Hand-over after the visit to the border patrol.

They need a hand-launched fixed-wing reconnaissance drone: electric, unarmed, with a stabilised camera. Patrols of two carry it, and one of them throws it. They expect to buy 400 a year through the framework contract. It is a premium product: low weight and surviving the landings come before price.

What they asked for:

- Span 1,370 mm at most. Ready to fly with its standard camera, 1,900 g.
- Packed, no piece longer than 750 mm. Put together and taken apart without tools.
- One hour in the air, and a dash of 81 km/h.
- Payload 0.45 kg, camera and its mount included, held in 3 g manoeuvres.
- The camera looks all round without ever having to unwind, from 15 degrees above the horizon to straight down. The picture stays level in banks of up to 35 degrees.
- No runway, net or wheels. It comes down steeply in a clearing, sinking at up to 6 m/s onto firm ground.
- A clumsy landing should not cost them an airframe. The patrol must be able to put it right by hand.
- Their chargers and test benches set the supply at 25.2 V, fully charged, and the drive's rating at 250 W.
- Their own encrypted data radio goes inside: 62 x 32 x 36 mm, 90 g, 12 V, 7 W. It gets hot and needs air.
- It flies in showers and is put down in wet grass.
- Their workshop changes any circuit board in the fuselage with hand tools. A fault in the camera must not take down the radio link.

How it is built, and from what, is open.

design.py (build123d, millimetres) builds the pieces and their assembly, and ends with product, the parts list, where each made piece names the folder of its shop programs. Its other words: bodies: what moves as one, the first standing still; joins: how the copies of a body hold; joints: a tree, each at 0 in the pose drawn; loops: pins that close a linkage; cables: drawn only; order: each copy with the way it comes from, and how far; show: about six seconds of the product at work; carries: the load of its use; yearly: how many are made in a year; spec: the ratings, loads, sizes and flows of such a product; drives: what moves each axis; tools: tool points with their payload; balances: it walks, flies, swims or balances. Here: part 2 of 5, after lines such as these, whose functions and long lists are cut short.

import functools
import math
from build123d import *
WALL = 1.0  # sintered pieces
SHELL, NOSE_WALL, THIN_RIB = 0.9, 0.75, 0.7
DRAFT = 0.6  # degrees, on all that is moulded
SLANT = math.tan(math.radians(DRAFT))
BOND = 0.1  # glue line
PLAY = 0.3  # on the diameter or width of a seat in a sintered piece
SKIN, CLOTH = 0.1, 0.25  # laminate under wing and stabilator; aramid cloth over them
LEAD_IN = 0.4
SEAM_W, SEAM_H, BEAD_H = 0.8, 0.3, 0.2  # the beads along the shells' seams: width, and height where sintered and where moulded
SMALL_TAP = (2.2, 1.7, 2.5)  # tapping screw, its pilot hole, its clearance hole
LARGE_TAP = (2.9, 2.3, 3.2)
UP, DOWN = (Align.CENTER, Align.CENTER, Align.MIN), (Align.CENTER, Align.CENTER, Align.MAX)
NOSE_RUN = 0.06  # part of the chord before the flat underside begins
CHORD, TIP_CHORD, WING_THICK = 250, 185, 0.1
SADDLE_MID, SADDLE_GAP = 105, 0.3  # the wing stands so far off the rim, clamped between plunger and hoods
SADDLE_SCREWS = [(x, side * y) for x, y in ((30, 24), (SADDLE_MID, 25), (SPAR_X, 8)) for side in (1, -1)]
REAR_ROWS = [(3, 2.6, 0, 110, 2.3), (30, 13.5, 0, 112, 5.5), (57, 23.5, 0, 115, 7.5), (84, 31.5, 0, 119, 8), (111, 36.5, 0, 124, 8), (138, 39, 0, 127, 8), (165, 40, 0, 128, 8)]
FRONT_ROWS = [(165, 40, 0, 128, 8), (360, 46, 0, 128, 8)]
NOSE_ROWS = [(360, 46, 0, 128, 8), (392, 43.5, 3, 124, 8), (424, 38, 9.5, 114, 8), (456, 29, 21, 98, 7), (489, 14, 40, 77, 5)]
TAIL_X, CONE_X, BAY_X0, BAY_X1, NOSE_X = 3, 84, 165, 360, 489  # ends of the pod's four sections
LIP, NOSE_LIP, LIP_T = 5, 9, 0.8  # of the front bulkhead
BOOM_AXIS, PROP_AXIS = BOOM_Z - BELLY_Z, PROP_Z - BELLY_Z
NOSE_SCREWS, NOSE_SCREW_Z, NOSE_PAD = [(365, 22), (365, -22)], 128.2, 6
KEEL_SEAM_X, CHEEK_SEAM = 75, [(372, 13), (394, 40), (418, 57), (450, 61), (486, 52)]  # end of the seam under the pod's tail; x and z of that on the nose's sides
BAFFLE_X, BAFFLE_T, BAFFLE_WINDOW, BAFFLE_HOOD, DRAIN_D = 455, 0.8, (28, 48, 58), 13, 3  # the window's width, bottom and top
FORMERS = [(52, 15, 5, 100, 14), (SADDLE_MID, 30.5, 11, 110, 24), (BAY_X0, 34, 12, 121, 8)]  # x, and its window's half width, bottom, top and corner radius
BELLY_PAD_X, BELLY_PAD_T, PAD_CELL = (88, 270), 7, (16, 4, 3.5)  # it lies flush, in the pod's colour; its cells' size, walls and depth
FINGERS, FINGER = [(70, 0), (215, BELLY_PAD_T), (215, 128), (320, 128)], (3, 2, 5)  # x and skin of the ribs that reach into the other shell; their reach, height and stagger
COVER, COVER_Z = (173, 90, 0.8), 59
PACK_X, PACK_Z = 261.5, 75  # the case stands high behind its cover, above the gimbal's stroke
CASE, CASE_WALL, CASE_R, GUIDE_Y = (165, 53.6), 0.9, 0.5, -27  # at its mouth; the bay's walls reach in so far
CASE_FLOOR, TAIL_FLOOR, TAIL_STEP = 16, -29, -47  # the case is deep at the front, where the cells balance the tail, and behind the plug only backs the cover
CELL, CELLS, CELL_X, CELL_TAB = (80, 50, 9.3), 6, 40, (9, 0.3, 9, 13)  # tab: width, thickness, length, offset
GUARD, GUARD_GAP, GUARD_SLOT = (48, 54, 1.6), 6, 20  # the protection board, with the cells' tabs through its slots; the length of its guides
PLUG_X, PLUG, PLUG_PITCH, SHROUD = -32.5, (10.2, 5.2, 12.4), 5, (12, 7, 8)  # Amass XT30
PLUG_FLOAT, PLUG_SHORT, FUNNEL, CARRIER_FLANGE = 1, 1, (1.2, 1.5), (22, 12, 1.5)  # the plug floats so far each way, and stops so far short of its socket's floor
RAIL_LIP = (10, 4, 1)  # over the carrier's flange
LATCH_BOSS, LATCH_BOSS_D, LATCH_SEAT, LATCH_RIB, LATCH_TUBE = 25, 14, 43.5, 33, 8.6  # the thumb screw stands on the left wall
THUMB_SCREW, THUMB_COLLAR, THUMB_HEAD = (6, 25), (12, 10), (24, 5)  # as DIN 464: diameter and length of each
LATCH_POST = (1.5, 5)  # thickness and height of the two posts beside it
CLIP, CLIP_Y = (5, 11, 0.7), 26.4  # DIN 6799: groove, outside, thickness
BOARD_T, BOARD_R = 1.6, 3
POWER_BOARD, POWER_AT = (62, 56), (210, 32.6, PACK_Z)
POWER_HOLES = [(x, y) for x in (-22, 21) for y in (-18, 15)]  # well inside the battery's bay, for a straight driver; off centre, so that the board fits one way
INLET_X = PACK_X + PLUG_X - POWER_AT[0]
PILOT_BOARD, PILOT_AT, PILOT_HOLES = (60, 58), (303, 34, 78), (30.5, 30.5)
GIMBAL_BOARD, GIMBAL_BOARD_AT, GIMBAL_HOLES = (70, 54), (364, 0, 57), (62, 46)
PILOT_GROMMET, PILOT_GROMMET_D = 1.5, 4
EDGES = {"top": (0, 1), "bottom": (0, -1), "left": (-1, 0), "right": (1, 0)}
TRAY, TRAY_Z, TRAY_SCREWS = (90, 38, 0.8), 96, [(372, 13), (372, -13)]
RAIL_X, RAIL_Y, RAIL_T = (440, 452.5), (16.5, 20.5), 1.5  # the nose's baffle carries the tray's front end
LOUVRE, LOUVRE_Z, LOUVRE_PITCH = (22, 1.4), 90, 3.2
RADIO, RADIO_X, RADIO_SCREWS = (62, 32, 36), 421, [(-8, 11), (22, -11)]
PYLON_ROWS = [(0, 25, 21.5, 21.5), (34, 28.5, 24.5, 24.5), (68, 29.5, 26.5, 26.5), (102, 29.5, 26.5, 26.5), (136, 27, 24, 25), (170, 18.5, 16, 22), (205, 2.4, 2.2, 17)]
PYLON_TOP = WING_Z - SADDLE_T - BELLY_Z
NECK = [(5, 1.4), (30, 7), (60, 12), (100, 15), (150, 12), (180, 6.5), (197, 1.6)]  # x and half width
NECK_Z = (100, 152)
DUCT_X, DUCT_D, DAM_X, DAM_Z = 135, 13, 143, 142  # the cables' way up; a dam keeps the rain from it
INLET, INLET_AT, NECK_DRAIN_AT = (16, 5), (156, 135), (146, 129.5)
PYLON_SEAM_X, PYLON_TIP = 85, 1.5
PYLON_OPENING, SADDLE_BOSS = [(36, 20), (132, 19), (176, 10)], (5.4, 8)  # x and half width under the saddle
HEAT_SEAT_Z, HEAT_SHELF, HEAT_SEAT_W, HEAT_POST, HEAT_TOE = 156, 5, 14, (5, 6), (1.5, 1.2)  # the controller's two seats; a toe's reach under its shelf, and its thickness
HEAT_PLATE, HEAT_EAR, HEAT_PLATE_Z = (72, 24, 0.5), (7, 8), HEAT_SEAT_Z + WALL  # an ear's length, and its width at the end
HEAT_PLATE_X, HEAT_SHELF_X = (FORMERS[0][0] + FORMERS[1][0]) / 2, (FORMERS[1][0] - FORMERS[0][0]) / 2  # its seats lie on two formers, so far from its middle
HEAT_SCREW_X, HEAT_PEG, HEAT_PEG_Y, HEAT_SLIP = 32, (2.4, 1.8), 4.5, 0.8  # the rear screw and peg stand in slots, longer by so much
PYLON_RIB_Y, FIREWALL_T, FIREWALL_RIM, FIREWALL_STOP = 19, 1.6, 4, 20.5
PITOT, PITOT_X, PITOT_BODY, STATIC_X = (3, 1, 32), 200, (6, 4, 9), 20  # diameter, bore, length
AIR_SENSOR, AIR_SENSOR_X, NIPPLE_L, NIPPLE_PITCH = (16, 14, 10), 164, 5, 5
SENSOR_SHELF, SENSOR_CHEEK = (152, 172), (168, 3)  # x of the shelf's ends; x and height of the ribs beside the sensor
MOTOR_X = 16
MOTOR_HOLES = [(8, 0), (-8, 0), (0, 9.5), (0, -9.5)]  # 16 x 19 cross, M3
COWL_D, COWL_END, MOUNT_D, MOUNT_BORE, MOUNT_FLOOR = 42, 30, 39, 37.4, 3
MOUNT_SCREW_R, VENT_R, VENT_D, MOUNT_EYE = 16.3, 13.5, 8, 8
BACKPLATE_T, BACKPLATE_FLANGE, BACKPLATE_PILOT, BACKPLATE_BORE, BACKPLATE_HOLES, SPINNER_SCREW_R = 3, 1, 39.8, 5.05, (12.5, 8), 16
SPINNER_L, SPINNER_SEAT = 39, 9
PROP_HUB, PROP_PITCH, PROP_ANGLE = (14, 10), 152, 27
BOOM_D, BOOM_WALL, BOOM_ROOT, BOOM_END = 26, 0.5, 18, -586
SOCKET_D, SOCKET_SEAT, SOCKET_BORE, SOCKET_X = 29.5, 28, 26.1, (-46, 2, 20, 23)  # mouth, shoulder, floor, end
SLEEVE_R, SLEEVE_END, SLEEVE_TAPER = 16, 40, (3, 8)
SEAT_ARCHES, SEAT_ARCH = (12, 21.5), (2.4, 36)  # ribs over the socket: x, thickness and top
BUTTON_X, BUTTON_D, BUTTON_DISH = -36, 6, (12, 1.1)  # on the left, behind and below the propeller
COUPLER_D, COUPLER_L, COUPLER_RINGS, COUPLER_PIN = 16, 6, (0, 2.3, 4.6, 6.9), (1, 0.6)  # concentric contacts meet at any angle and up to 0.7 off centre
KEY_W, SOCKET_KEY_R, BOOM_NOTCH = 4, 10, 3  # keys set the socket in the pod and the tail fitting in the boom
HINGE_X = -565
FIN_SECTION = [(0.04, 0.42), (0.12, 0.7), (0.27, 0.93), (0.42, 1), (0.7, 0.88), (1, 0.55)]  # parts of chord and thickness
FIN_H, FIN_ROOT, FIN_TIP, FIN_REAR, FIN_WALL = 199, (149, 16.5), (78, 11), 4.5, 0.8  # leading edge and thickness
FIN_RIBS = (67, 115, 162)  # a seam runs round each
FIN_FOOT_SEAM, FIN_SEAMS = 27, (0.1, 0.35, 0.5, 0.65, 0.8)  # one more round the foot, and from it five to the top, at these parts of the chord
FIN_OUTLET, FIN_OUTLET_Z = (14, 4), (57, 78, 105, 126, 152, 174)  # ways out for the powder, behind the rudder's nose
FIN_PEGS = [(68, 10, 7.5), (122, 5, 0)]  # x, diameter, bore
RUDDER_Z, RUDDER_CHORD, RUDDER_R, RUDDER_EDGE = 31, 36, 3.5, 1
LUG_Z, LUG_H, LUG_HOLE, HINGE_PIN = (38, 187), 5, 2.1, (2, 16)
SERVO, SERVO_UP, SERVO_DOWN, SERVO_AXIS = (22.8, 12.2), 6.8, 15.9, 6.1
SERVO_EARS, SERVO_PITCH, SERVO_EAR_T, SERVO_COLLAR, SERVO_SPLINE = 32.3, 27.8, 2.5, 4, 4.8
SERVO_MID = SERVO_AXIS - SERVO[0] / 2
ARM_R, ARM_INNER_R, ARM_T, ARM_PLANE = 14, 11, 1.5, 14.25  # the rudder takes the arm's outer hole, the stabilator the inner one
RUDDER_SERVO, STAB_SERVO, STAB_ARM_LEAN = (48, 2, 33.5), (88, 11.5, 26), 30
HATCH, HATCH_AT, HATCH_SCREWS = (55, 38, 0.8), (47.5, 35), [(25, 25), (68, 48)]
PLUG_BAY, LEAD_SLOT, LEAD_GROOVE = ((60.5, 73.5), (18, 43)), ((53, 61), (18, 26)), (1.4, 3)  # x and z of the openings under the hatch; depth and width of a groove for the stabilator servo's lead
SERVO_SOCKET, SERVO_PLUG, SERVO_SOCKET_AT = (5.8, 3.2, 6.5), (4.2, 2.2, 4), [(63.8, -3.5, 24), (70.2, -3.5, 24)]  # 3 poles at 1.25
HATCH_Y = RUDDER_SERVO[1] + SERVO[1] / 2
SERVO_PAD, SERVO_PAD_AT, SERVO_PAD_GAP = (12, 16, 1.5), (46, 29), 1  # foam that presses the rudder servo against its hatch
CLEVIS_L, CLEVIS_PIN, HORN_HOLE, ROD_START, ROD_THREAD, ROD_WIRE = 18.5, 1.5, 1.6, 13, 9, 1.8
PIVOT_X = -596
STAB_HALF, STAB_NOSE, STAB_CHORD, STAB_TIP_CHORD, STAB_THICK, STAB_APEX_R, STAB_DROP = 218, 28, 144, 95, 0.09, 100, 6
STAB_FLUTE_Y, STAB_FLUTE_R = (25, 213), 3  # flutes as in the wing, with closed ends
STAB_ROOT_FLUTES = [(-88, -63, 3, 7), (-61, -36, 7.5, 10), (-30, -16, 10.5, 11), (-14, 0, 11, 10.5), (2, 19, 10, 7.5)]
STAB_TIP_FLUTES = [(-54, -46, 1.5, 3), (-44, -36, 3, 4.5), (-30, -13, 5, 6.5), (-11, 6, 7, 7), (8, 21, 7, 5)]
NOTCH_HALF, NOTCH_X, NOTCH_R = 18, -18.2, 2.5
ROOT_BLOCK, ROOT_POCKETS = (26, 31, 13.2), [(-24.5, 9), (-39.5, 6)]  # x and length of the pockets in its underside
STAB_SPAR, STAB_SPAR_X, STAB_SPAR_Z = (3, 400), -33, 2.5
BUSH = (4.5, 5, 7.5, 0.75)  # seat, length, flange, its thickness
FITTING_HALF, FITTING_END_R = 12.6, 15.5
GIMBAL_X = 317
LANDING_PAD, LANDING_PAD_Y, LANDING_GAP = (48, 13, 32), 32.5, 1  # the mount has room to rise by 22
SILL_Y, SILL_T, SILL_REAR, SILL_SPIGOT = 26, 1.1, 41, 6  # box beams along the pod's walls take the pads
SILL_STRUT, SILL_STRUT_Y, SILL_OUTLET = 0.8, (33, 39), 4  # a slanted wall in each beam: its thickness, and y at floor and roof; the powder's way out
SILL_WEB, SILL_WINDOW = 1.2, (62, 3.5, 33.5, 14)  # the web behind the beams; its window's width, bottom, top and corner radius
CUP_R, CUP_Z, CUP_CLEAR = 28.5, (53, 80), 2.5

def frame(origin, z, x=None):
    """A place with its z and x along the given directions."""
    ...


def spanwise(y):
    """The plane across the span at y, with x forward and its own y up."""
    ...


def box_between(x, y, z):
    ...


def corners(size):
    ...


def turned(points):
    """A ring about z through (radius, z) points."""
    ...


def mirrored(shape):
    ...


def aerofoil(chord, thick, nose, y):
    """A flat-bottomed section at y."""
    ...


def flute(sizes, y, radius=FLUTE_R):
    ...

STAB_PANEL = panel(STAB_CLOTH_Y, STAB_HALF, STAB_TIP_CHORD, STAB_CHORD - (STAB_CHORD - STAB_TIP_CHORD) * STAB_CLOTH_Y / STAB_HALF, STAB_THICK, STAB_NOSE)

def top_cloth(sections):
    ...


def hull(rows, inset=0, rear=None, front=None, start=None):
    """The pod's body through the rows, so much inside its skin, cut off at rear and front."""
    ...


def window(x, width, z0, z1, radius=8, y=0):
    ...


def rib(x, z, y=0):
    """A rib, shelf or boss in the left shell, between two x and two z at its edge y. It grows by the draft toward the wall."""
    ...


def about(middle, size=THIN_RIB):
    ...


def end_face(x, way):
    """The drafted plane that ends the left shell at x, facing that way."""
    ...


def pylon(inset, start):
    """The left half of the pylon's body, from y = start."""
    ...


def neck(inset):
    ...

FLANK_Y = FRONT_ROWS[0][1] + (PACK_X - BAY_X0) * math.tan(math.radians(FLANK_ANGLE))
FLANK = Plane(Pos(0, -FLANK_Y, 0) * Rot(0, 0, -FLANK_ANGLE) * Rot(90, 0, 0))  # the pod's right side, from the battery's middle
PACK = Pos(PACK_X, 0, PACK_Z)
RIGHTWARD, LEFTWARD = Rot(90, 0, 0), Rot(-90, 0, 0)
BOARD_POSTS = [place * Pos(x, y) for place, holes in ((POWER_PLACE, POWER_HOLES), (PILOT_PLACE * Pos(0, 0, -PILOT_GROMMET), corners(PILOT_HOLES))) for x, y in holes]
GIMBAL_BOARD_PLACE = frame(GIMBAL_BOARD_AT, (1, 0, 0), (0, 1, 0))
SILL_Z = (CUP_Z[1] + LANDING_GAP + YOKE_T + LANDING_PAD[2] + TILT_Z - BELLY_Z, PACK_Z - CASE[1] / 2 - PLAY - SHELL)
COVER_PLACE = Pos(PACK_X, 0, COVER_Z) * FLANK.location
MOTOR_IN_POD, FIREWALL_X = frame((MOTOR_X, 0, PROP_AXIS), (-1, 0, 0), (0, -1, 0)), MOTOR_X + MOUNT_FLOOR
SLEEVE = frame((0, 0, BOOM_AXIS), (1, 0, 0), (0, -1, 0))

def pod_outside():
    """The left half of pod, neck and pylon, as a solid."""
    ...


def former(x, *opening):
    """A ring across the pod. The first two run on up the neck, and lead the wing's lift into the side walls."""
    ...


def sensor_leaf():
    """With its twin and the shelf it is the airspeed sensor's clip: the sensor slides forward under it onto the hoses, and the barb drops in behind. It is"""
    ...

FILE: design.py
@functools.cache
def pod_room():
    """The room inside that half, with the ribs and openings that both shells have. None of it is shown"""
    (narrow, long), end, seat, (rear, front) = SLEEVE_TAPER, SOCKET_X[3], (SOCKET_SEAT + PLAY) / 2, BELLY_PAD_X
    inner, shelf, (wide, deep) = SLEEVE_R - SHELL, PROP_AXIS - AIR_SENSOR[2] / 2 - BOND, SADDLE_BOSS
    with BuildPart() as body:
        add([hull(REAR_ROWS, SHELL, TAIL_X + SHELL, start=-2), hull(FRONT_ROWS, SHELL, start=-2)])
        add(box_between((0, end + narrow), (-CHORD, CHORD), (-1, BOOM_AXIS)), mode=Mode.SUBTRACT)
        add([rib(about(x, SEAT_ARCH[0]), (BOOM_AXIS - 1, SEAT_ARCH[1]), -1) for x in SEAT_ARCHES], mode=Mode.SUBTRACT)
        add(rib((rear - BOND - SHELL, front + BOND + SHELL), (-1, BELLY_PAD_T + BOND / 2 + SHELL), -1), mode=Mode.SUBTRACT)
        with Locations(SLEEVE):
            add(turned([(0, 0), (seat, 0), (seat, end), (inner, end + narrow - 1), (inner, SLEEVE_END), (inner - narrow, SLEEVE_END + long), (0, SLEEVE_END + long)]))
    with BuildPart() as roof:  # the pod's roof runs on under the neck
        with BuildSketch(spanwise(-NECK[3][1])):
            with BuildLine():
                line = Spline([(x, top - NECK[3][1] * SLANT) for x, _, _, top, _ in REAR_ROWS])
                Polyline(line @ 1, (CHORD, (line @ 1).Y), (CHORD, 0), (TAIL_X, 0), line @ 0)
            make_face()
        extrude(amount=2 * NECK[3][1], dir=(0, 1, SLANT))
    with BuildPart() as upper:
        add(neck(SHELL))
        add(roof.part, mode=Mode.SUBTRACT)
        add(pylon(SHELL, -2))
        split(bisect_by=end_face(SHELL, -1), keep=Keep.BOTTOM)
        split(bisect_by=end_face(PYLON_ROWS[-1][0] - PYLON_TIP, 1), keep=Keep.BOTTOM)
        add(rib(about(DAM_X), (NECK_Z[0], DAM_Z), -1), mode=Mode.SUBTRACT)
        add([rib(SENSOR_SHELF, (shelf - THIN_RIB, shelf), -1), sensor_leaf()], mode=Mode.SUBTRACT)
        add(rib(about(SENSOR_CHEEK[0]), (shelf - THIN_RIB / 2, shelf + SENSOR_CHEEK[1]), (AIR_SENSOR[1] + PLAY) / 2), mode=Mode.SUBTRACT)
        add(rib((PITOT_X + BOND, PYLON_ROWS[-1][0]), about(PROP_AXIS, PITOT[0] + 2 * SHELL), -1), mode=Mode.SUBTRACT)
        add([rib(about(row[0], HEAT_SHELF), (HEAT_SEAT_Z - 2 * BOND - SHELL, HEAT_SEAT_Z - 2 * BOND), -1) for row in FORMERS[:2]], mode=Mode.SUBTRACT)
        add(rib(about(SADDLE_MID, SHELL), (HEAT_SEAT_Z - SHELL / 2, PYLON_TOP), PYLON_RIB_Y), mode=Mode.SUBTRACT)  # it ties the saddle's middle screw to the former
        add(rib(about(FIREWALL_X + FIREWALL_RIM + BOND + THIN_RIB / 2), (NECK_Z[1], PYLON_TOP), FIREWALL_STOP), mode=Mode.SUBTRACT)
        add([rib(about(x, wide), (PYLON_TOP - deep, PYLON_TOP), y - wide / 2) for x, y in SADDLE_SCREWS[::2]], mode=Mode.SUBTRACT)
    with BuildPart() as room:
        add([body.part, upper.part])
        add([former(*row) for row in FORMERS], mode=Mode.SUBTRACT)
        with Locations((DUCT_X, 0, DAM_Z)):
            Cylinder(DUCT_D / 2, DAM_Z - NECK_Z[0], rotation=(0, 0, -90), align=DOWN)
        with Locations((GIMBAL_X, 0, 0)):
            Cylinder(CUP_R + CUP_CLEAR, 4 * SHELL, rotation=(0, 0, -90))
        with Locations(Pos(0, 0, PROP_AXIS - BOOM_AXIS) * SLEEVE):
            Cylinder((MOUNT_D + PLAY) / 2, 4 * SHELL)
            with Locations((0, 0, PITOT_X)):
                Cylinder((PITOT[0] + BOND) / 2, PITOT[2] / 2)
        with BuildSketch(Plane.XZ):  # cooling air comes in through the neck, and rain leaves before the dam
            with Locations(INLET_AT):
                SlotOverall(*INLET)
            with Locations(NECK_DRAIN_AT):
                Circle(DRAIN_D / 2)
        extrude(amount=-NECK[3][1])
    return room.part


def pylon_openings():
    """The way in under the saddle, for speed controller and airspeed sensor, and the holes for its screws. They are"""
    with BuildPart() as openings:
        with BuildSketch(Plane.XY.offset(PYLON_TOP)):
            Polygon(*[(x, -y) for x, y in PYLON_OPENING], *PYLON_OPENING[::-1], align=None)
        extrude(amount=2 * SHELL, both=True)
        with Locations([(x, y, PYLON_TOP) for x, y in SADDLE_SCREWS]):
            Cylinder(LARGE_TAP[1] / 2, 2 * SADDLE_BOSS[1] + 1)
    return openings.part


def fingers(side):
    """Ribs under the roof and on the floor of one shell, and their tips, which reach into the other and keep the seam flush. They are"""
    (reach, high, stagger), ribs, tips = FINGER, [], []
    for x, skin in FINGERS:
        x, way = about(x + side * stagger), 1 if skin < PACK_Z else -1
        ribs.append(rib(x, (skin + way * SHELL / 2, skin + way * (SHELL + high))))
        tips.append(box_between(x, (-reach, 0), (skin + way * (SHELL + 1.5 * BOND), skin + way * (SHELL + high))))
    return ribs, tips


def cover_ledge(grow=0):
    """The wall behind the battery's cover"""
    with BuildPart() as ledge:
        with BuildSketch(Plane(COVER_PLACE)):
            RectangleRounded(COVER[0] + 2 * (SHELL + LEAD_IN + grow), COVER[1] + 2 * (SHELL + LEAD_IN + grow), 3)
        extrude(amount=-COVER[2] - BOND - SHELL - grow)
    return ledge.part


def tapered_box(grow, y):
    """The battery case's outline, or one so much outside it, narrowing by the draft from the pod's right side to y."""
    mouth = -FRONT_ROWS[1][1]
    with BuildPart() as body:
        with BuildSketch(spanwise(mouth)):
            RectangleRounded(CASE[0] + 2 * grow, CASE[1] + 2 * grow, 3 + grow)
        extrude(amount=y - mouth, dir=(0, 1, 0), taper=DRAFT)
    return body.part


def left_shell_parts():
    """Outside and room of the left shell, which carries the boards and the battery's thumb screw. Its inside is"""
    screw, stop = PACK * Pos(0, LATCH_SEAT, 0) * RIGHTWARD, CLIP[1] / 2 + PLAY
    long = LATCH_SEAT - CLIP_Y - PLAY
    with BuildPart() as outside:
        add(pod_outside())
        with Locations(screw):
            Cylinder(THUMB_COLLAR[0] / 2 + 2, 1, align=UP)
    with BuildPart() as room:
        add(pod_room())
        add(fingers(1)[0], mode=Mode.SUBTRACT)
        add(rib(about(PACK_X, SHELL), (BELLY_PAD_T, FRONT_ROWS[0][3] - SHELL / 2), LATCH_RIB), mode=Mode.SUBTRACT)
        add(rib((GIMBAL_X - SILL_REAR, BAY_X1 - WALL - LIP - 1), (SILL_Z[1] + BOND, SILL_Z[1] + BOND + THIN_RIB), FLANK_Y - 4), mode=Mode.SUBTRACT)  # the landing frame bears under it
        add([rib((PACK_X + k * stop, PACK_X + k * (stop + LATCH_POST[0])), about(PACK_Z, LATCH_POST[1]), LATCH_BOSS) for k in (-1, 1)], mode=Mode.SUBTRACT)  # the battery's boss is drawn against these
        add(rib(about(PACK_X, 2 * stop), about(PACK_Z, LATCH_POST[0]), LATCH_SEAT - long), mode=Mode.SUBTRACT)  # a web ties them to the screw's tube, so that they can't bow
        add(rib((SOCKET_X[3] - KEY_W / 2 + LEAD_IN * 2, SOCKET_X[3] + KEY_W), about(BOOM_AXIS, KEY_W - 1), SOCKET_KEY_R + PLAY), mode=Mode.SUBTRACT)  # the socket's key stands the fin upright
        with Locations(BOARD_POSTS):
            Cone(2.6, 2.4, 9, align=DOWN, mode=Mode.SUBTRACT)
            Cylinder(SMALL_TAP[1] / 2, 6.5, align=DOWN)
        with Locations(screw):  # the clip bears on this tube when the screw jacks the battery out
            Cone(LATCH_TUBE / 2 + long * SLANT, LATCH_TUBE / 2, long, align=UP, mode=Mode.SUBTRACT)
            with Locations((0, 0, -1)):
                Cone((THUMB_SCREW[0] + PLAY) / 2, (THUMB_SCREW[0] + PLAY) / 2 + (long + 2) * SLANT, long + 2, align=UP)
    return outside.part, room.part


def right_shell_parts():
    """Outside and room of the right shell, with the battery's bay. With the battery out, the bay is the hatch for power board and autopilot, and for the driver to their screws."""
    with BuildPart() as outside:
        add(mirrored(pod_outside()))
        with BuildSketch(Plane(COVER_PLACE)):
            RectangleRounded(COVER[0] + 2 * LEAD_IN, COVER[1] + 2 * LEAD_IN, 2.4)
        extrude(amount=-COVER[2] - BOND, mode=Mode.SUBTRACT)
        with Locations(PACK):
            add(tapered_box(PLAY, GUIDE_Y + 1), mode=Mode.SUBTRACT)
    with BuildPart() as room:
        add(mirrored(pod_room()))
        add([mirrored(finger) for finger in fingers(-1)[0]], mode=Mode.SUBTRACT)
        add([cover_ledge(), PACK * tapered_box(PLAY + NOSE_WALL, GUIDE_Y)], mode=Mode.SUBTRACT)
    return outside.part, room.part


def pod_shell(outside, room, tips):
    with BuildPart() as shell:
        add(outside)
        add(room, mode=Mode.SUBTRACT)
        add(pylon_openings(), mode=Mode.SUBTRACT)
        add(tips)
    return shell.part


def make_left_pod_shell():
    return pod_shell(*left_shell_parts(), fingers(1)[1])


def make_right_pod_shell():
    return pod_shell(*right_shell_parts(), [mirrored(tip) for tip in fingers(-1)[1]])


def make_belly_pad():
    """Skinned polyurethane foam. It takes the landing when the payload has been knocked off, and the blow when the aircraft falls onto its side. It is"""
    (rear, front), (cell, wall, deep) = BELLY_PAD_X, PAD_CELL
    with BuildPart() as pad:
        add([hull(REAR_ROWS), hull(FRONT_ROWS)])
        with BuildSketch(Plane.XZ):
            Polygon((rear + LEAD_IN, -1), (front - LEAD_IN, -1), (front, BELLY_PAD_T), (rear, BELLY_PAD_T), align=None)
        extrude(amount=FLANK_Y + 1, both=True, mode=Mode.INTERSECT)
        with BuildSketch(Plane.XY.offset(BELLY_PAD_T)):  # the walls between its cells give before the pod's floor does
            with Locations(((rear + front) / 2, 0)), GridLocations(cell + wall, cell + wall, int((front - rear) // (cell + wall)), 3):
                RectangleRounded(cell, cell, wall / 2)
        extrude(amount=-deep, taper=2 * DRAFT, mode=Mode.SUBTRACT)
    return pad.part


def make_firewall():
    """It is bonded between the two shells, and takes the motor mount's screws. It is"""
    def slab(inset, rear, front):
        with BuildPart() as half:
            add(pylon(SHELL + BOND + inset, -1))
            add(box_between((rear, front), (0, CHORD), (0, PYLON_TOP)), mode=Mode.INTERSECT)
            mirror(about=Plane.XZ)
        return half.part

    with BuildPart() as firewall:
        add(slab(0, FIREWALL_X, FIREWALL_X + FIREWALL_RIM))
        add(slab(WALL, FIREWALL_X + FIREWALL_T, FIREWALL_X + FIREWALL_RIM + 1), mode=Mode.SUBTRACT)
        with Locations(MOTOR_IN_POD * Pos(0, 0, -MOUNT_FLOOR)):
            with PolarLocations(MOUNT_SCREW_R, 4):
                Cylinder(3.2, 6, align=DOWN)
                CounterBoreHole(1.2, 1.5, 4, 6)  # M2 heat-set inserts
            Cylinder(12.8, FIREWALL_T, align=DOWN, mode=Mode.SUBTRACT)
            with PolarLocations(VENT_R, 4, 45):
                Cylinder(VENT_D / 2 + 0.5, FIREWALL_T, align=DOWN, mode=Mode.SUBTRACT)
    return firewall.part


def sill_bores(rear, front, inset=0, outer=FLANK_Y - 2 * SHELL - BOND - WALL):
    """The hollows of the landing frame's two beams."""
    wall = SILL_T + inset
    return [box_between((rear, front), (side * (SILL_Y + wall), side * (outer - inset)), (SILL_Z[0] + wall, SILL_Z[1] - wall)) for side in (-1, 1)]


def make_landing_frame():
    """Two box beams between a web and the front bulkhead lead a landing from the pads into the pod's walls. It is"""
    rear, front = GIMBAL_X - SILL_REAR, BAY_X1 - WALL - BOND
    with BuildPart() as hollows:
        add(sill_bores(rear, front - SILL_SPIGOT - 2, outer=CHORD))
        add(hull(FRONT_ROWS, SHELL + BOND + WALL), mode=Mode.INTERSECT)
        add(cover_ledge(BOND + WALL), mode=Mode.SUBTRACT)
        add(sill_bores(front - 2 * SILL_SPIGOT, front))
        with BuildSketch(Plane.YZ.offset(GIMBAL_X)):  # over its pad a slanted wall props each beam's floor and keeps the box square
            with BuildLine():
                for side in (-1, 1):
                    Line((side * SILL_STRUT_Y[0], SILL_Z[0] + SILL_T / 2), (side * SILL_STRUT_Y[1], SILL_Z[1] - SILL_T / 2))
            trace(line_width=SILL_STRUT)
        extrude(amount=LANDING_PAD[0] / 2, both=True, mode=Mode.SUBTRACT)
    with BuildPart() as beams:
        for side in (-1, 1):
            add(box_between((rear, front), (side * SILL_Y, side * CHORD), SILL_Z))
        add(box_between((front - WALL, front), (-SILL_Y, SILL_Y), SILL_Z))  # a tie between their front ends
        add(box_between((rear, rear + 2), (-SILL_Y, SILL_Y), (SILL_Z[1] - SILL_WEB, SILL_Z[1])))  # and a flange on the web
        add(box_between((rear - SILL_WEB, rear), (-CHORD, CHORD), (0, SILL_Z[1])))
        extrude(window(rear, *SILL_WINDOW), -SILL_WEB, mode=Mode.SUBTRACT)
        add(hollows.part, mode=Mode.SUBTRACT)
        add(hull(FRONT_ROWS, SHELL + BOND), mode=Mode.INTERSECT)
        add(cover_ledge(BOND), mode=Mode.SUBTRACT)
        for side in (-1, 1):  # room for the bulkhead's lip
            add(box_between((front - LIP, front), (side * (FRONT_ROWS[1][1] - SHELL - LIP_T - LEAD_IN), side * CHORD), (0, PACK_Z)), mode=Mode.SUBTRACT)
        with BuildSketch(Plane.YZ.offset(rear)):  # ways out for the powder
            with GridLocations(2 * LANDING_PAD_Y + 2, 0, 2, 1), Locations((0, sum(SILL_Z) / 2)):
                Circle(SILL_OUTLET / 2)
        extrude(amount=-SILL_WEB, mode=Mode.SUBTRACT)
    return beams.part


def make_front_bulkhead():
    """It is bonded into the mouth of the two shells, and carries the nose, the radio's tray and the gimbal board. It is"""
    rear, snug, free = BAY_X1 - WALL, SHELL + BOND, NOSE_WALL + PLAY / 2
    with BuildPart() as lip_room:
        add(hull(NOSE_ROWS, free + WALL))
        with Locations([(x, y, NOSE_SCREW_Z - 8.5) for x, y in NOSE_SCREWS]):
            Box(12, 6, 10, align=UP, mode=Mode.SUBTRACT)
    with BuildPart() as nose_lip:
        add(hull(NOSE_ROWS, free, front=BAY_X1 + NOSE_LIP))
        add(lip_room.part, mode=Mode.SUBTRACT)
    with BuildPart() as bulkhead:
        add(hull(FRONT_ROWS, snug, rear - LIP))
        add(hull(FRONT_ROWS, snug + LIP_T, front=rear), mode=Mode.SUBTRACT)
        add([nose_lip.part, *sill_bores(rear - SILL_SPIGOT, rear, BOND)])
        add(sill_bores(rear - SILL_SPIGOT, BAY_X1, BOND + WALL), mode=Mode.SUBTRACT)
        extrude(window(BAY_X1, 2 * LANDING_PAD_Y + LANDING_PAD[1] + 2, 2.8, 27, 4), -WALL, mode=Mode.SUBTRACT)  # the gimbal's mount comes out here
        extrude(window(BAY_X1, 54, 50, 84), -WALL, mode=Mode.SUBTRACT)
        extrude(window(BAY_X1, 78, 99, 119, 6), -WALL, mode=Mode.SUBTRACT)
        with Locations(GIMBAL_BOARD_PLACE), Locations(corners(GIMBAL_HOLES)):
            Cylinder(2.7, GIMBAL_BOARD_AT[0] - BAY_X1 + 2, align=DOWN)
            Cylinder(SMALL_TAP[1] / 2, 7, align=DOWN, mode=Mode.SUBTRACT)
        for x, y in TRAY_SCREWS:  # brackets of the nose tray
            with BuildSketch(spanwise(y)):
                Polygon((BAY_X1, TRAY_Z), (BAY_X1, TRAY_Z - 10), (x + 12, TRAY_Z - 4), (x + 12, TRAY_Z), align=None)
            extrude(amount=2.7, both=True)
        with Locations([(x, y, TRAY_Z) for x, y in TRAY_SCREWS] + [(x, y, NOSE_SCREW_Z) for x, y in NOSE_SCREWS]):
            Cylinder(SMALL_TAP[1] / 2, 9, align=DOWN, mode=Mode.SUBTRACT)
    return bulkhead.part


def make_nose_baffle():
    """A wall between the louvres and the electronics. The air turns up under a hood to its window, and the water runs off to the drains. It is"""
    (width, low, high), (rear, front), under, over = BAFFLE_WINDOW, RAIL_X, TRAY_Z - PLAY / 2, TRAY_Z + TRAY[2] + PLAY / 2
    with BuildPart() as baffle:
        for side in (-1, 1):
            add(box_between((rear, BAFFLE_X), [side * y for y in RAIL_Y], (under - RAIL_T - 1, PYLON_TOP)))
        with BuildSketch(Plane.XZ):  # the rails' slots, with their lead-in
            Polygon((rear, under - 1), (rear + 3, under), (front, under), (front, over), (rear + 3, over), (rear, over + 1), align=None)
        extrude(amount=TRAY[1] / 2 + PLAY, both=True, mode=Mode.SUBTRACT)
        add(box_between((BAFFLE_X, BAFFLE_X + BAFFLE_T), (-CHORD, CHORD), (0, PYLON_TOP)))
        with BuildSketch(Plane.XZ):
            with Locations((BAFFLE_X, high + 2)):
                Polygon((0, 0), (BAFFLE_HOOD, -BAFFLE_HOOD), (BAFFLE_HOOD + 0.6, 0.6 - BAFFLE_HOOD), (0, 1.2), align=None)
        extrude(amount=width / 2 + 2, both=True)
        extrude(window(BAFFLE_X, width, low, high, 4), BAFFLE_T, mode=Mode.SUBTRACT)
        add(hull(NOSE_ROWS, NOSE_WALL + BOND), mode=Mode.INTERSECT)
    return baffle.part

def nose_parts():
    """Outside and room of the nose."""
    with BuildPart() as seams:
        with BuildSketch(Plane.XZ):
            with BuildLine():
                Spline(CHEEK_SEAM)
            trace(line_width=SEAM_W)
        extrude(amount=CHORD, both=True)
        add(hull(NOSE_ROWS, -BEAD_H), mode=Mode.INTERSECT)
        with BuildSketch(Plane.XZ):  # and one along the keel
            with BuildLine():
                Spline([(x, bottom + BEAD_H) for x, _, bottom, _, _ in NOSE_ROWS])
            trace(line_width=SEAM_W)
            with Locations((BAY_X1 + SEAM_W, 0)):
                Rectangle(CHEEK_SEAM[-1][0] - BAY_X1 - SEAM_W, CHORD, align=(Align.MIN, Align.CENTER), mode=Mode.INTERSECT)
        extrude(amount=SEAM_W / 2, both=True)
    with BuildPart() as outside:
        add(hull(NOSE_ROWS))
        add(seams.part)
        for x, y in NOSE_SCREWS:  # level seats for the screws
            with BuildSketch(Plane.XY.offset(NOSE_SCREW_Z)):
                with Locations((x, y)):
                    Circle(NOSE_PAD / 2)
                    Rectangle(x - BAY_X1, NOSE_PAD, align=(Align.MAX, Align.CENTER))
            extrude(amount=-SHELL - BEAD_H)
    with BuildPart() as room:
        add(hull(NOSE_ROWS, NOSE_WALL, front=NOSE_X - 1.5))
        with BuildSketch(Plane.YZ.offset(BAFFLE_X)):  # the radio's cooling air comes in on top and leaves round the gimbal; two drains
            with Locations((0, LOUVRE_Z)), GridLocations(0, LOUVRE_PITCH, 1, 3):
                SlotOverall(*LOUVRE)
            with Locations((0, NOSE_ROWS[3][2] + NOSE_WALL + LOUVRE[1] / 2)), GridLocations(4 * DRAIN_D, 0, 2, 1):
                SlotOverall(2 * DRAIN_D, LOUVRE[1])
        extrude(amount=NOSE_X - BAFFLE_X)
    return outside.part, room.part


def make_nose():
    outside, room = nose_parts()
    with BuildPart() as nose:
        add(outside)
        add(room, mode=Mode.SUBTRACT)
        with Locations([(x, y, NOSE_SCREW_Z) for x, y in NOSE_SCREWS]):
            Cylinder(SMALL_TAP[2] / 2, 4, align=DOWN, mode=Mode.SUBTRACT)
    return nose.part


def make_nose_tray():
    """It carries the radio, spreads its heat and is the ground plane of the satellite antenna."""
    with BuildPart() as tray:
        with BuildSketch():
            with Locations((BAY_X1 + 2 + TRAY[0] / 2, 0)):
                RectangleRounded(*TRAY[:2], 4)
            with Locations(TRAY_SCREWS + [(RADIO_X + x, y) for x, y in RADIO_SCREWS]):
                Circle(SMALL_TAP[2] / 2, mode=Mode.SUBTRACT)
        extrude(amount=TRAY[2])
    return tray.part


def make_controller_seat():
    """It hooks over a former's shelf, is bonded there across the seam, and takes one of the heat plate's screws. It is"""
    (post, deep), (reach, thick), (peg, high), under = HEAT_POST, HEAT_TOE, HEAT_PEG, -WALL - 2 * BOND - SHELL - PLAY
    shelf = HEAT_SHELF_X - HEAT_SCREW_X
    with BuildPart() as seat:
        with BuildSketch():
            edge = [(0, post / 2), (shelf + HEAT_SHELF / 2, HEAT_SEAT_W / 2), (shelf - HEAT_SHELF / 2, HEAT_SEAT_W / 2)]
            Polygon(*edge, *[(x, -y) for x, y in edge[::-1]], align=None)
        extrude(amount=-WALL)
        add(box_between((shelf + HEAT_SHELF / 2 - reach, 0), about(0, post), (under - thick, under)))
        Cylinder(post / 2, deep, align=DOWN)
        Hole(SMALL_TAP[1] / 2, deep)
        with Locations((shelf, HEAT_PEG_Y, 0)):
            Cylinder(peg / 2, high, align=UP)
        chamfer(seat.edges().group_by(Axis.Z)[-1], LEAD_IN)
    return seat.part


def make_heat_plate():
    """It lifts out under the saddle with the speed controller on it. The slots at its rear let the nylon grow. It is"""
    (long, wide, thick), (ear, tip) = HEAT_PLATE, HEAT_EAR
    with BuildPart() as plate:
        with BuildSketch() as outline:
            edge = [(long / 2, tip / 2), (long / 2 - ear, wide / 2), (ear - long / 2, wide / 2), (-long / 2, tip / 2)]
            Polygon(*edge, *[(-x, -y) for x, y in edge], align=None)
            fillet(outline.vertices(), 2)
            for x, y, d in ((HEAT_SCREW_X, 0, SMALL_TAP[2]), (HEAT_SHELF_X, HEAT_PEG_Y, HEAT_PEG[0] + PLAY)):
                with Locations((x, y)):
                    Circle(d / 2, mode=Mode.SUBTRACT)
                with Locations((-x, -y)):
                    SlotCenterToCenter(HEAT_SLIP, d, mode=Mode.SUBTRACT)
        extrude(amount=thick)
    return plate.part


def tube(d, bore, length):
    with BuildPart() as part:
        with BuildSketch():
            Circle(d / 2)
            Circle(bore / 2, mode=Mode.SUBTRACT)
        extrude(amount=length)
    return part.part


def bare_board(size, holes, d):
    with BuildPart() as board:
        with BuildSketch():
            RectangleRounded(*size, BOARD_R)
            with Locations(holes):
                Circle(d / 2, mode=Mode.SUBTRACT)
        extrude(amount=BOARD_T)
    return board.part


def socket_at(size, edge, along):
    """The place on a board's edge where a socket opens."""
    return tuple(way * side / 2 if way else along for way, side in zip(EDGES[edge], size))


def make_power_board():
    with BuildPart() as board:
        add(bare_board(POWER_BOARD, POWER_HOLES, SMALL_TAP[2]))
        with Locations((INLET_X, 0, BOARD_T)), GridLocations(0, PLUG_PITCH, 1, 2):
            Hole(0.9)  # pins of the battery's socket
    return board.part


def make_autopilot_board():
    return bare_board(PILOT_BOARD, corners(PILOT_HOLES), PILOT_GROMMET_D)


def make_gimbal_board():
    return bare_board(GIMBAL_BOARD, corners(GIMBAL_HOLES), SMALL_TAP[2])


# ======== Battery, from the middle of its bay
CELL_Y = [CASE_FLOOR - CASE_WALL - CELL[2] * (k + 0.5) for k in range(CELLS)]
GUARD_X = CELL_X - CELL[0] / 2 - GUARD_GAP
PLUG_Y = POWER_AT[1] - BOARD_T - 2 - PLUG_SHORT  # the plug's mouth
PLUG_SEAT = Pos(PLUG_X, CASE_FLOOR, 0) * LEFTWARD


def sharp_edges(solid):
    """The edges at which two faces meet at an angle."""
    faces = solid.faces()
    sides = {edge: [face.normal_at(edge @ 0.5) for face in faces if edge in face.edges()] for edge in solid.edges()}
    return [edge for edge, (one, other) in sides.items() if one.get_angle(other) > 10]


def case_body(inset):
    with BuildPart() as body:
        add(tapered_box(-inset, CASE_FLOOR - inset))
        with BuildSketch():
            step, run = TAIL_STEP + inset, CASE_FLOOR - TAIL_FLOOR
            Polygon((step, TAIL_FLOOR - inset), (step + run * SLANT, CASE_FLOOR), (-CASE[0], CASE_FLOOR), (-CASE[0], TAIL_FLOOR - inset), align=None)
        extrude(amount=CASE[1], both=True, mode=Mode.SUBTRACT)
        fillet(body.edges().filter_by(Axis.Z).filter_by_position(Axis.X, step - 1, step + 1).sort_by(Axis.Y)[0], CASE_R + inset)
        mouth = body.faces().sort_by(Axis.Y)[0].edges()
        fillet([edge for edge in sharp_edges(body.part) if edge not in mouth], CASE_R + CASE_WALL - inset)
    return body.part


def case_parts():
    """Outside and room of the battery's case."""
    (long, wide, thick), reach, under = RAIL_LIP, CARRIER_FLANGE[0] / 2 + PLUG_FLOAT, CASE_FLOOR + CARRIER_FLANGE[2] + 0.5
    lips = [(about(PLUG_X, long), (side * (reach - wide), side * reach)) for side in (-1, 1)]
    with BuildPart() as outside:
        add(case_body(0))
        split(bisect_by=FLANK.offset(-COVER[2]), keep=Keep.BOTTOM)
        for side in (-1, 1):  # rails for the plug's carrier
            add(box_between(about(PLUG_X, 2 * long), (CASE_FLOOR, under + thick), (side * reach, side * (reach + thick))))
        add([box_between(x, (CASE_FLOOR, under + thick), z) for x, z in lips])
        with Locations(frame((0, LATCH_BOSS, 0), (0, 1, 0))):
            Cone(LATCH_BOSS_D / 2 + BOND, LATCH_BOSS_D / 2, LATCH_BOSS - CASE_FLOOR, align=DOWN)
            CounterBoreHole(3.2, 3.5, 6, 8)  # M6 heat-set insert, in a blind hole that keeps the screw off the cells
    with BuildPart() as room:
        add(case_body(CASE_WALL))
        for x in (GUARD_X + (PLAY + CASE_WALL) / 2 + BOND, GUARD_X - GUARD[2] - (PLAY + CASE_WALL) / 2 - BOND):  # guides for the protection board
            for side in (-1, 1):
                add(rib(about(x, CASE_WALL), (side * (GUARD[0] / 2 - 2), side * CASE[1] / 2), CASE_FLOOR - GUARD_SLOT), mode=Mode.SUBTRACT)
        add([box_between(x, (CASE_FLOOR - 2 * CASE_WALL, under), z) for x, z in lips])  # windows under the rails' lips
        with Locations(PLUG_SEAT):
            Box(PLUG[1] + 2 * PLUG_FLOAT, PLUG[0] + 2 * PLUG_FLOAT, 4 * CASE_WALL)
    return outside.part, room.part


def make_battery_case():
    outside, room = case_parts()
    with BuildPart() as case:
        add(outside)
        add(room, mode=Mode.SUBTRACT)
    return case.part


def make_plug_carrier():
    """It floats in the case's rails with the plug. Its funnel finds the socket before the contacts meet, and only the case's boss stops the thumb screw."""
    (flare, deep), (long, wide, thick), throat = FUNNEL, CARRIER_FLANGE, PLUG_Y - CASE_FLOOR
    step, sleeve, bore = POWER_AT[1] - BOARD_T - SHROUD[2] - PLUG_SHORT - CASE_FLOOR, (PLUG[1] + PLAY, PLUG[0] + PLAY), (SHROUD[1] + PLAY, SHROUD[0] + PLAY)
    with BuildPart() as carrier:
        Box(wide, long, thick, align=UP)
        Box(sleeve[0] + 2 * WALL, sleeve[1] + 2 * WALL, step, align=UP)
        with Locations((0, 0, throat + deep)):
            Box(bore[0] + 2 * flare + 1.6, bore[1] + 2 * flare + 1.6, throat + deep - step + WALL, align=DOWN)
            Box(*bore, throat + deep - step, align=DOWN, mode=Mode.SUBTRACT)
        chamfer(carrier.faces().sort_by(Axis.Z)[-1].inner_wires()[0].edges(), flare)
        Box(*sleeve, step, align=UP, mode=Mode.SUBTRACT)
    return carrier.part


def make_battery_cover():
    with BuildPart() as cover:
        with BuildSketch():
            RectangleRounded(*COVER[:2], 2)
        extrude(amount=COVER[2])
    return cover.part


# ======== Propeller drive
COWL_BORE, COWL_STEP = COWL_D - 2 * WALL, MOTOR_X + 1.5


def make_motor_mount():
    """A cup that carries the motor and stands out of the pylon as its cowl."""
    with BuildPart() as mount:
        add(turned([(MOUNT_EYE / 2, -MOUNT_FLOOR), (MOUNT_D / 2 - LEAD_IN, -MOUNT_FLOOR), (MOUNT_D / 2, LEAD_IN - MOUNT_FLOOR), (MOUNT_D / 2, MOTOR_X + 0.2), (COWL_D / 2, MOTOR_X + 0.2), (COWL_D / 2, COWL_END),
                    (COWL_BORE / 2, COWL_END), (COWL_BORE / 2, COWL_STEP), (MOUNT_BORE / 2, COWL_STEP), (MOUNT_BORE / 2, 0), (MOUNT_EYE / 2, 0)]))
        with Locations(MOTOR_HOLES):
            Hole(1.6, MOUNT_FLOOR)
        with PolarLocations(MOUNT_SCREW_R, 4):
            Hole(1.1, MOUNT_FLOOR)
        with PolarLocations(VENT_R, 4, 45):
            Hole(VENT_D / 2, MOUNT_FLOOR)
    return mount.part


def make_spinner_backplate():
    with BuildPart() as plate:
        add(turned([(BACKPLATE_BORE / 2, 0), (COWL_D / 2, 0), (COWL_D / 2, BACKPLATE_FLANGE), (BACKPLATE_PILOT / 2, BACKPLATE_FLANGE), (BACKPLATE_PILOT / 2, BACKPLATE_T - LEAD_IN), (BACKPLATE_PILOT / 2 - LEAD_IN, BACKPLATE_T), (BACKPLATE_BORE / 2, BACKPLATE_T)]))
        with PolarLocations(BACKPLATE_HOLES[0], 4, 45):
            Hole(BACKPLATE_HOLES[1] / 2)
        with PolarLocations(SPINNER_SCREW_R, 2, 90):
            Hole(1)  # M2
    return plate.part


def ogive(radius, length, skirt):
    with BuildPart() as body:
        with BuildSketch(Plane.XZ):
            with BuildLine():
                Polyline((0, length), (0, -skirt), (radius, -skirt), (radius, 0))
                Bezier((radius, 0), (radius, 0.5 * length), (0.4 * radius, length), (0, length))
            make_face()
        revolve(axis=Axis.Z)
    return body.part


def make_spinner():
    skirt = BACKPLATE_T - BACKPLATE_FLANGE - 0.2
    with BuildPart() as room:
        add(ogive((BACKPLATE_PILOT + PLAY) / 2, SPINNER_L - 1.2, skirt))
        with PolarLocations(SPINNER_SCREW_R + 2, 2, 90):
            Box(10, 6.2, SPINNER_L, align=UP, mode=Mode.SUBTRACT)
    with BuildPart() as spinner:
        add(ogive(COWL_D / 2, SPINNER_L, skirt))
        add(room.part, mode=Mode.SUBTRACT)
        with BuildSketch(Plane.YZ):  # slots for the blades
            RectangleRounded(11.5, 2 * PROP_HUB[1] + 3, 3)
        extrude(amount=COWL_D, both=True, mode=Mode.SUBTRACT)
        with Locations((0, 0, SPINNER_L)), PolarLocations(SPINNER_SCREW_R, 2, 90):
            CounterBoreHole(1.15, 2.1, SPINNER_L - SPINNER_SEAT, SPINNER_L)
    return spinner.part


# ======== Boom and tail
def make_boom_socket():
    """Along z, which is the aircraft's x."""
    mouth, shoulder, floor, end = SOCKET_X
    with BuildPart() as socket:
        add(turned([(SOCKET_BORE / 2 + LEAD_IN, mouth), (SOCKET_D / 2 - LEAD_IN, mouth), (SOCKET_D / 2, mouth + LEAD_IN), (SOCKET_D / 2, shoulder), (SOCKET_SEAT / 2, shoulder), (SOCKET_SEAT / 2, end - LEAD_IN), (SOCKET_SEAT / 2 - LEAD_IN, end),
                    ((COUPLER_D + BOND) / 2, end), ((COUPLER_D + BOND) / 2, floor), (SOCKET_BORE / 2, floor), (SOCKET_BORE / 2, mouth + LEAD_IN)]))
        with Locations(frame((SOCKET_D / 2, 0, BUTTON_X), (1, 0, 0))):  # dished, so that a thumb sinks the button
            CounterBoreHole(BUTTON_D / 2 + BOND, BUTTON_DISH[0] / 2, BUTTON_DISH[1], SOCKET_D / 2)
        with Locations(frame((SOCKET_KEY_R, 0, end), (1, 0, 0))):
            Cylinder(KEY_W / 2, SOCKET_D, align=UP, mode=Mode.SUBTRACT)
    return socket.part


BOOM_BORE = BOOM_D - 2 * BOOM_WALL


def make_boom():
    with BuildPart() as boom:
        with BuildSketch(Plane.YZ.offset(BOOM_END)):
            Circle(BOOM_D / 2)
            Circle(BOOM_BORE / 2, mode=Mode.SUBTRACT)
        extrude(amount=BOOM_ROOT - BOOM_END)
        with Locations(Pos(BUTTON_X, 0, 0) * LEFTWARD):
            Cylinder(BUTTON_D / 2 + BOND, BOOM_D, align=UP, mode=Mode.SUBTRACT)
        for x, d, _ in FIN_PEGS:
            with Locations((HINGE_X + x, 0, 0)):
                Cylinder((d + PLAY) / 2, BOOM_D, align=UP, mode=Mode.SUBTRACT)
        with BuildSketch():  # notch for the tail fitting's key
            with Locations((BOOM_END, 0)):
                SlotCenterToCenter(2 * BOOM_NOTCH, KEY_W)
        extrude(amount=BOOM_D, mode=Mode.SUBTRACT)
    return boom.part


def make_boom_bung():
    """It closes the boom's root, leads it into the socket and holds the servo plug."""
    flange, plug, seat = SOCKET_X[2] - BOOM_ROOT, (BOOM_BORE - PLAY) / 2, (COUPLER_D + PLAY) / 2
    floor = flange - COUPLER_PIN[1] - COUPLER_L
    return turned([(seat, flange), (BOOM_D / 2 - 1, flange), ((BOOM_D - PLAY) / 2, flange - 0.9), ((BOOM_D - PLAY) / 2, 0), (plug, 0), (plug, LEAD_IN - 8), (plug - LEAD_IN, -8), (plug - 1.2, -8),
                   (plug - 1.2, 0.5), (seat + WALL, 0.5), (seat + WALL, floor - WALL), (seat - 1.2, floor - WALL), (seat - 1.2, floor), (seat, floor)])


def make_tail_fitting():
    joint, plug = BOOM_END - PIVOT_X, (BOOM_BORE - PLAY) / 2
    with BuildPart() as room:
        with Locations(frame((0, 0, 0), (1, 0, 0))):
            Cylinder(plug - 1.1, 40, align=UP)
            Cone(5, plug - 1.1, 9.5, align=DOWN)
        with Locations(RIGHTWARD):
            Cylinder(BUSH[0] / 2 + 1.8, BOOM_D, mode=Mode.SUBTRACT)
    with BuildPart() as outline:
        with BuildSketch():
            Circle(FITTING_END_R)
            Rectangle(joint, BOOM_D, align=(Align.MIN, Align.CENTER))
            with Locations((joint, 0)):
                Rectangle(BOOM_D, BOOM_D / 2, align=(Align.MAX, Align.MIN), mode=Mode.INTERSECT)
        revolve(axis=Axis.X)
    with BuildPart() as fitting:
        with BuildSketch(Plane.XZ):  # its end is round about the pivot
            with Locations((joint, 0)):
                SlotCenterToCenter(2 * joint, BOOM_D - 0.4)
        extrude(amount=FITTING_HALF, both=True)
        add(outline.part, mode=Mode.INTERSECT)
        with Locations(frame((joint, 0, 0), (1, 0, 0))):
            Cylinder(plug, 16, align=UP)
        chamfer(fitting.faces().sort_by(Axis.X)[-1].edges(), LEAD_IN)
        with BuildSketch():  # its key levels the stabilator
            with Locations((joint, 0)):
                SlotCenterToCenter(2 * BOOM_NOTCH - PLAY, KEY_W - BOND)
        extrude(amount=BOOM_D / 2 - 0.2)
        add(room.part, mode=Mode.SUBTRACT)
        with Locations(RIGHTWARD):
            Hole(BUSH[0] / 2)
    return fitting.part


def fin_section(z, inset=0):
    nose, thick = (a + (b - a) * z / FIN_H for a, b in zip(FIN_ROOT, FIN_TIP))
    nose, rear = nose - 1.8 * inset, FIN_REAR + inset
    side = [(nose - f * (nose - rear), t * thick / 2 - inset) for f, t in FIN_SECTION]
    with BuildSketch(Plane.XY.offset(z)) as section:
        with BuildLine():
            Spline(*[(x, -y) for x, y in side[::-1]], (nose, 0), *side)
            Line(side[-1], (rear, -side[-1][1]))
        make_face()
    return section.sketch


RUDDER_SERVO_PLACE = Pos(RUDDER_SERVO)
SERVO_PAD_PLACE = frame((SERVO_PAD_AT[0], HATCH_Y - SERVO[1] - SERVO_PAD_GAP, SERVO_PAD_AT[1]), (0, 1, 0), (1, 0, 0))
STAB_SERVO_PLACE = frame(STAB_SERVO, (0, 1, 0), (-1, 0, 0))
RUDDER_LINK_Y, RUDDER_LINK_Z = RUDDER_SERVO[1] + ARM_R, RUDDER_SERVO[2] + ARM_PLANE
STAB_LINK_Y = STAB_SERVO[1] + ARM_PLANE


def servo_wells(y, grow):
    """Outlines of the rudder servo's and the stabilator servo's wells."""
    with BuildSketch(spanwise(y)) as upright:
        with Locations((RUDDER_SERVO[0], RUDDER_SERVO[2])):
            with Locations((SERVO_MID, (SERVO_UP - SERVO_DOWN) / 2)):
                Rectangle(SERVO[0] + 2 * grow, SERVO_UP + SERVO_DOWN + 2 * grow)
            with Locations((SERVO_MID, SERVO_EAR_T / 2)):
                Rectangle(SERVO_EARS + 2 * grow, SERVO_EAR_T + 2 * grow)
            with Locations((-1, SERVO_UP + 5)):
                Rectangle(19 + 2 * grow, 10 + 2 * grow)
    with BuildSketch(spanwise(y)) as lying:
        with Locations((STAB_SERVO[0] - SERVO_MID, STAB_SERVO[2])):
            Rectangle(SERVO[0] + 2 * grow, SERVO[1] + 2 * grow)
    return upright.sketch, lying.sketch


def make_fin():
    floor = STAB_SERVO[1] - SERVO_DOWN - BOND
    ears = [STAB_SERVO_PLACE * Pos(SERVO_MID + k * SERVO_PITCH / 2, 0) for k in (-1, 1)]
    hatch_screws = [frame((x, HATCH_Y, z), (0, 1, 0)) for x, z in HATCH_SCREWS]
    with BuildPart() as room:
        loft([fin_section(0, FIN_WALL), fin_section(FIN_H - WALL, FIN_WALL)], ruled=True)
        with Locations(Rot(0, 90, 0)):
            Cylinder(BOOM_D / 2 + WALL, 4 * FIN_H, mode=Mode.SUBTRACT)
        for z in FIN_RIBS:
            with BuildSketch(Plane.XY.offset(z)):
                Rectangle(2 * FIN_H, 2 * FIN_ROOT[1])
                with Locations((45, 0)):
                    SlotOverall(50, 4.5, mode=Mode.SUBTRACT)
            extrude(amount=FIN_WALL, mode=Mode.SUBTRACT)
        for well in servo_wells(0, WALL + PLAY / 2):
            extrude(well, FIN_ROOT[1], both=True, mode=Mode.SUBTRACT)
        with Locations(ears + hatch_screws):
            Cylinder(2.7, 7.5, align=DOWN, mode=Mode.SUBTRACT)
        with Locations([Pos(x, y - SERVO_SOCKET[1] / 2 - BOND / 2, z + SERVO_SOCKET[2] / 2) * LEFTWARD for x, y, z in SERVO_SOCKET_AT]):  # seats of the servos' sockets
            Box(SERVO_SOCKET[0], SERVO_SOCKET[2], FIN_ROOT[1], align=DOWN, mode=Mode.SUBTRACT)
    with BuildPart() as seams:
        with BuildSketch(Plane.XZ):
            for part in FIN_SEAMS:
                root, tip = (nose - part * (nose - FIN_REAR) for nose in (FIN_ROOT[0], FIN_TIP[0]))
                Polygon((root, 0), (root + SEAM_W, 0), (tip + SEAM_W, FIN_H), (tip, FIN_H), align=None)
        extrude(amount=FIN_ROOT[1], both=True)
        loft([fin_section(z, -SEAM_H - BOND) for z in (FIN_FOOT_SEAM - SEAM_W, FIN_H)], ruled=True, mode=Mode.INTERSECT)
    with BuildPart() as fin:
        loft([fin_section(0), fin_section(FIN_H)], ruled=True)
        add(seams.part)
        for z in (FIN_FOOT_SEAM, *FIN_RIBS):
            extrude(fin_section(z, -SEAM_H), SEAM_W)
        with BuildSketch(spanwise(HATCH_Y)) as seat:  # seat of the servo hatch
            with Locations(HATCH_AT):
                RectangleRounded(*HATCH[:2], 3)
        extrude(amount=HATCH_Y)
        extrude(seat.sketch, -WALL, mode=Mode.SUBTRACT)
        with BuildSketch(spanwise(STAB_SERVO[1])):  # collar of the stabilator servo
            with Locations((STAB_SERVO[0] - SERVO_MID, STAB_SERVO[2])):
                RectangleRounded(SERVO_EARS + 2, SERVO[1] + 2.4, 3)
        extrude(amount=STAB_SERVO[1])
        with Locations(Rot(0, 90, 0)):
            Cylinder((BOOM_D + BOND) / 2, 4 * FIN_H, mode=Mode.SUBTRACT)
        for x, d, bore in FIN_PEGS:
            with Locations((x, 0, BOOM_D / 2 + 0.5)):
                Cylinder(d / 2, 5, align=DOWN)
        add(room.part, mode=Mode.SUBTRACT)
        with Locations((FIN_PEGS[0][0], 0, BOOM_D / 2)):  # the leads go down through the hollow peg
            Cylinder(FIN_PEGS[0][2] / 2, 10, mode=Mode.SUBTRACT)
        for well in servo_wells(floor, PLAY / 2):
            extrude(well, 2 * FIN_ROOT[1], dir=(0, 1, 0), mode=Mode.SUBTRACT)
        with Locations(SERVO_PAD_PLACE):
            Box(SERVO_PAD[0] + 1, SERVO_PAD[1] + 1, SERVO_PAD[2], align=UP, mode=Mode.SUBTRACT)
        with Locations(STAB_SERVO_PLACE * Pos(SERVO_AXIS, 0, 4 - SERVO_DOWN)):  # the way for its lead and plug
            Box(6, 7, 6, mode=Mode.SUBTRACT)
            with Locations((0, SERVO[1] / 2)):
                Box(*LEAD_GROOVE, SERVO_DOWN, align=(Align.MIN, Align.MAX, Align.MIN), mode=Mode.SUBTRACT)
        for x, z in (PLUG_BAY, LEAD_SLOT):
            add(box_between(x, (-1.5, FIN_ROOT[1]), z), mode=Mode.SUBTRACT)
        with BuildSketch(Plane.YZ.offset(FIN_REAR)):
            with Locations([(0, z) for z in FIN_OUTLET_Z]):
                SlotOverall(*FIN_OUTLET, rotation=90)
        extrude(amount=2 * FIN_WALL, both=True, mode=Mode.SUBTRACT)
        with Locations(ears + hatch_screws):
            Cylinder(SMALL_TAP[1] / 2, 7.5, align=DOWN, mode=Mode.SUBTRACT)
        for z in LUG_Z:
            with BuildSketch(Plane.XY.offset(z)):
                Circle(RUDDER_R - 0.4)
                Rectangle(FIN_REAR + 0.5, 5, align=(Align.MIN, Align.CENTER))
                Circle(LUG_HOLE / 2, mode=Mode.SUBTRACT)
            extrude(amount=LUG_H)
    return fin.part


def rudder_section(z, inset=0):
    radius, edge = RUDDER_R - inset, RUDDER_CHORD - 11 * inset
    with BuildSketch(Plane.XY.offset(z)) as section:
        with BuildLine():
            Polyline((0, radius), (-edge, RUDDER_EDGE / 2), (-edge, -RUDDER_EDGE / 2), (0, -radius))
            ThreePointArc((0, -radius), (radius, 0), (0, radius))
        make_face()
    return section.sketch


def make_rudder():
    with BuildPart() as room:
        extrude(rudder_section(RUDDER_Z, FIN_WALL), FIN_H - RUDDER_Z - WALL)
        with Locations((0, 0, RUDDER_Z), (0, 0, FIN_H)):
            Box(11, 10, 2 * HINGE_PIN[1] + 3, mode=Mode.SUBTRACT)
    with BuildPart() as rudder:
        extrude(rudder_section(RUDDER_Z), FIN_H - RUDDER_Z)
        with BuildSketch(Plane.XY.offset(RUDDER_LINK_Z - ARM_T / 2)):  # horn
            Polygon((-13, 2), (-1, 2), (2.4, RUDDER_LINK_Y - 0.6), (-1.8, RUDDER_LINK_Y + 1.7), align=None)
            with Locations((0, RUDDER_LINK_Y)):
                Circle(2.6)
                Circle(HORN_HOLE / 2, mode=Mode.SUBTRACT)
        extrude(amount=ARM_T)
        add(room.part, mode=Mode.SUBTRACT)
        with Locations([(0, 0, z - 0.25) for z in LUG_Z]):
            Box(8, 10, LUG_H + 0.5, align=UP, mode=Mode.SUBTRACT)
        with Locations((0, 0, RUDDER_Z), (0, 0, FIN_H)):  # right through, so that the pins can be driven on into the hollow and shaken out
            Cylinder(HINGE_PIN[0] / 2, 2 * HINGE_PIN[1] + 4, mode=Mode.SUBTRACT)
    return rudder.part


def make_servo_hatch():
    with BuildPart() as hatch:
        with BuildSketch():
            with Locations(HATCH_AT):
                RectangleRounded(*HATCH[:2], 3)
            with Locations((RUDDER_SERVO[0], RUDDER_LINK_Z)):
                SlotOverall(20, 3.5, mode=Mode.SUBTRACT)
            with Locations(HATCH_SCREWS):
                Circle(SMALL_TAP[2] / 2, mode=Mode.SUBTRACT)
        extrude(amount=HATCH[2])
    return hatch.part


def stabilator_plan():
    tip, apex = STAB_NOSE - STAB_TIP_CHORD, STAB_NOSE - STAB_CHORD
    with BuildSketch() as plan:
        Polygon((STAB_NOSE + 1, STAB_HALF), (tip, STAB_HALF), (apex, 0), (tip, -STAB_HALF), (STAB_NOSE + 1, -STAB_HALF), align=None)
        fillet(plan.vertices().sort_by(Axis.X)[0], STAB_APEX_R)
        with Locations((NOTCH_X + STAB_CHORD / 2, 0)):
            RectangleRounded(STAB_CHORD, 2 * NOTCH_HALF, NOTCH_R, mode=Mode.SUBTRACT)
    return plan.sketch


def stabilator_body():
    with BuildPart() as body:
        loft([aerofoil(chord, STAB_THICK, STAB_NOSE, y) for chord, y in ((STAB_TIP_CHORD, -STAB_HALF), (STAB_CHORD, 0), (STAB_TIP_CHORD, STAB_HALF))], ruled=True)
    return body.part


def root_bed():
    with BuildSketch() as bed:
        with Locations((NOTCH_X, 0)):
            RectangleRounded(2 * (ROOT_BLOCK[0] + BOND), ROOT_BLOCK[1] + 2 * BOND, NOTCH_R)
    return bed.sketch


def stabilator_groove():
    with BuildSketch() as groove:
        with Locations((STAB_SPAR_X, 0)):
            SlotCenterToCenter(STAB_SPAR[1], STAB_SPAR[0] + BOND, rotation=90)
    return groove.sketch


def closed_flute(inner, outer):
    with BuildPart() as room:
        loft([flute(sizes, y, 0) for sizes, y in zip((inner, outer), STAB_FLUTE_Y)], ruled=True)
        fillet(room.edges() - room.faces().sort_by(Axis.Z)[0].edges(), STAB_FLUTE_R)
    return room.part


def make_stabilator_core():
    """It is solid foam between its two cloths, where the hand takes it."""
    with BuildPart() as core:
        add(stabilator_body())
        extrude(stabilator_plan(), STAB_CHORD, both=True, mode=Mode.INTERSECT)
        for room in map(closed_flute, STAB_ROOT_FLUTES, STAB_TIP_FLUTES):
            add([room, mirrored(room)], mode=Mode.SUBTRACT)
        extrude(root_bed(), ROOT_BLOCK[2], mode=Mode.SUBTRACT)
        extrude(stabilator_groove(), STAB_SPAR_Z + STAB_SPAR[0] / 2, mode=Mode.SUBTRACT)
    return core.part


def make_left_stabilator_cloth():
    return top_cloth(STAB_PANEL)


def make_right_stabilator_cloth():
    return mirrored(make_left_stabilator_cloth())


def make_stabilator_skin():
    with BuildPart() as skin:
        with BuildSketch():
            Polygon((STAB_NOSE - NOSE_RUN * STAB_CHORD, 0), (STAB_NOSE - NOSE_RUN * STAB_TIP_CHORD, STAB_HALF), (-STAB_CHORD, STAB_HALF), (-STAB_CHORD, 0), align=None)
            add(stabilator_plan(), mode=Mode.INTERSECT)
        extrude(amount=SKIN)
    return skin.part
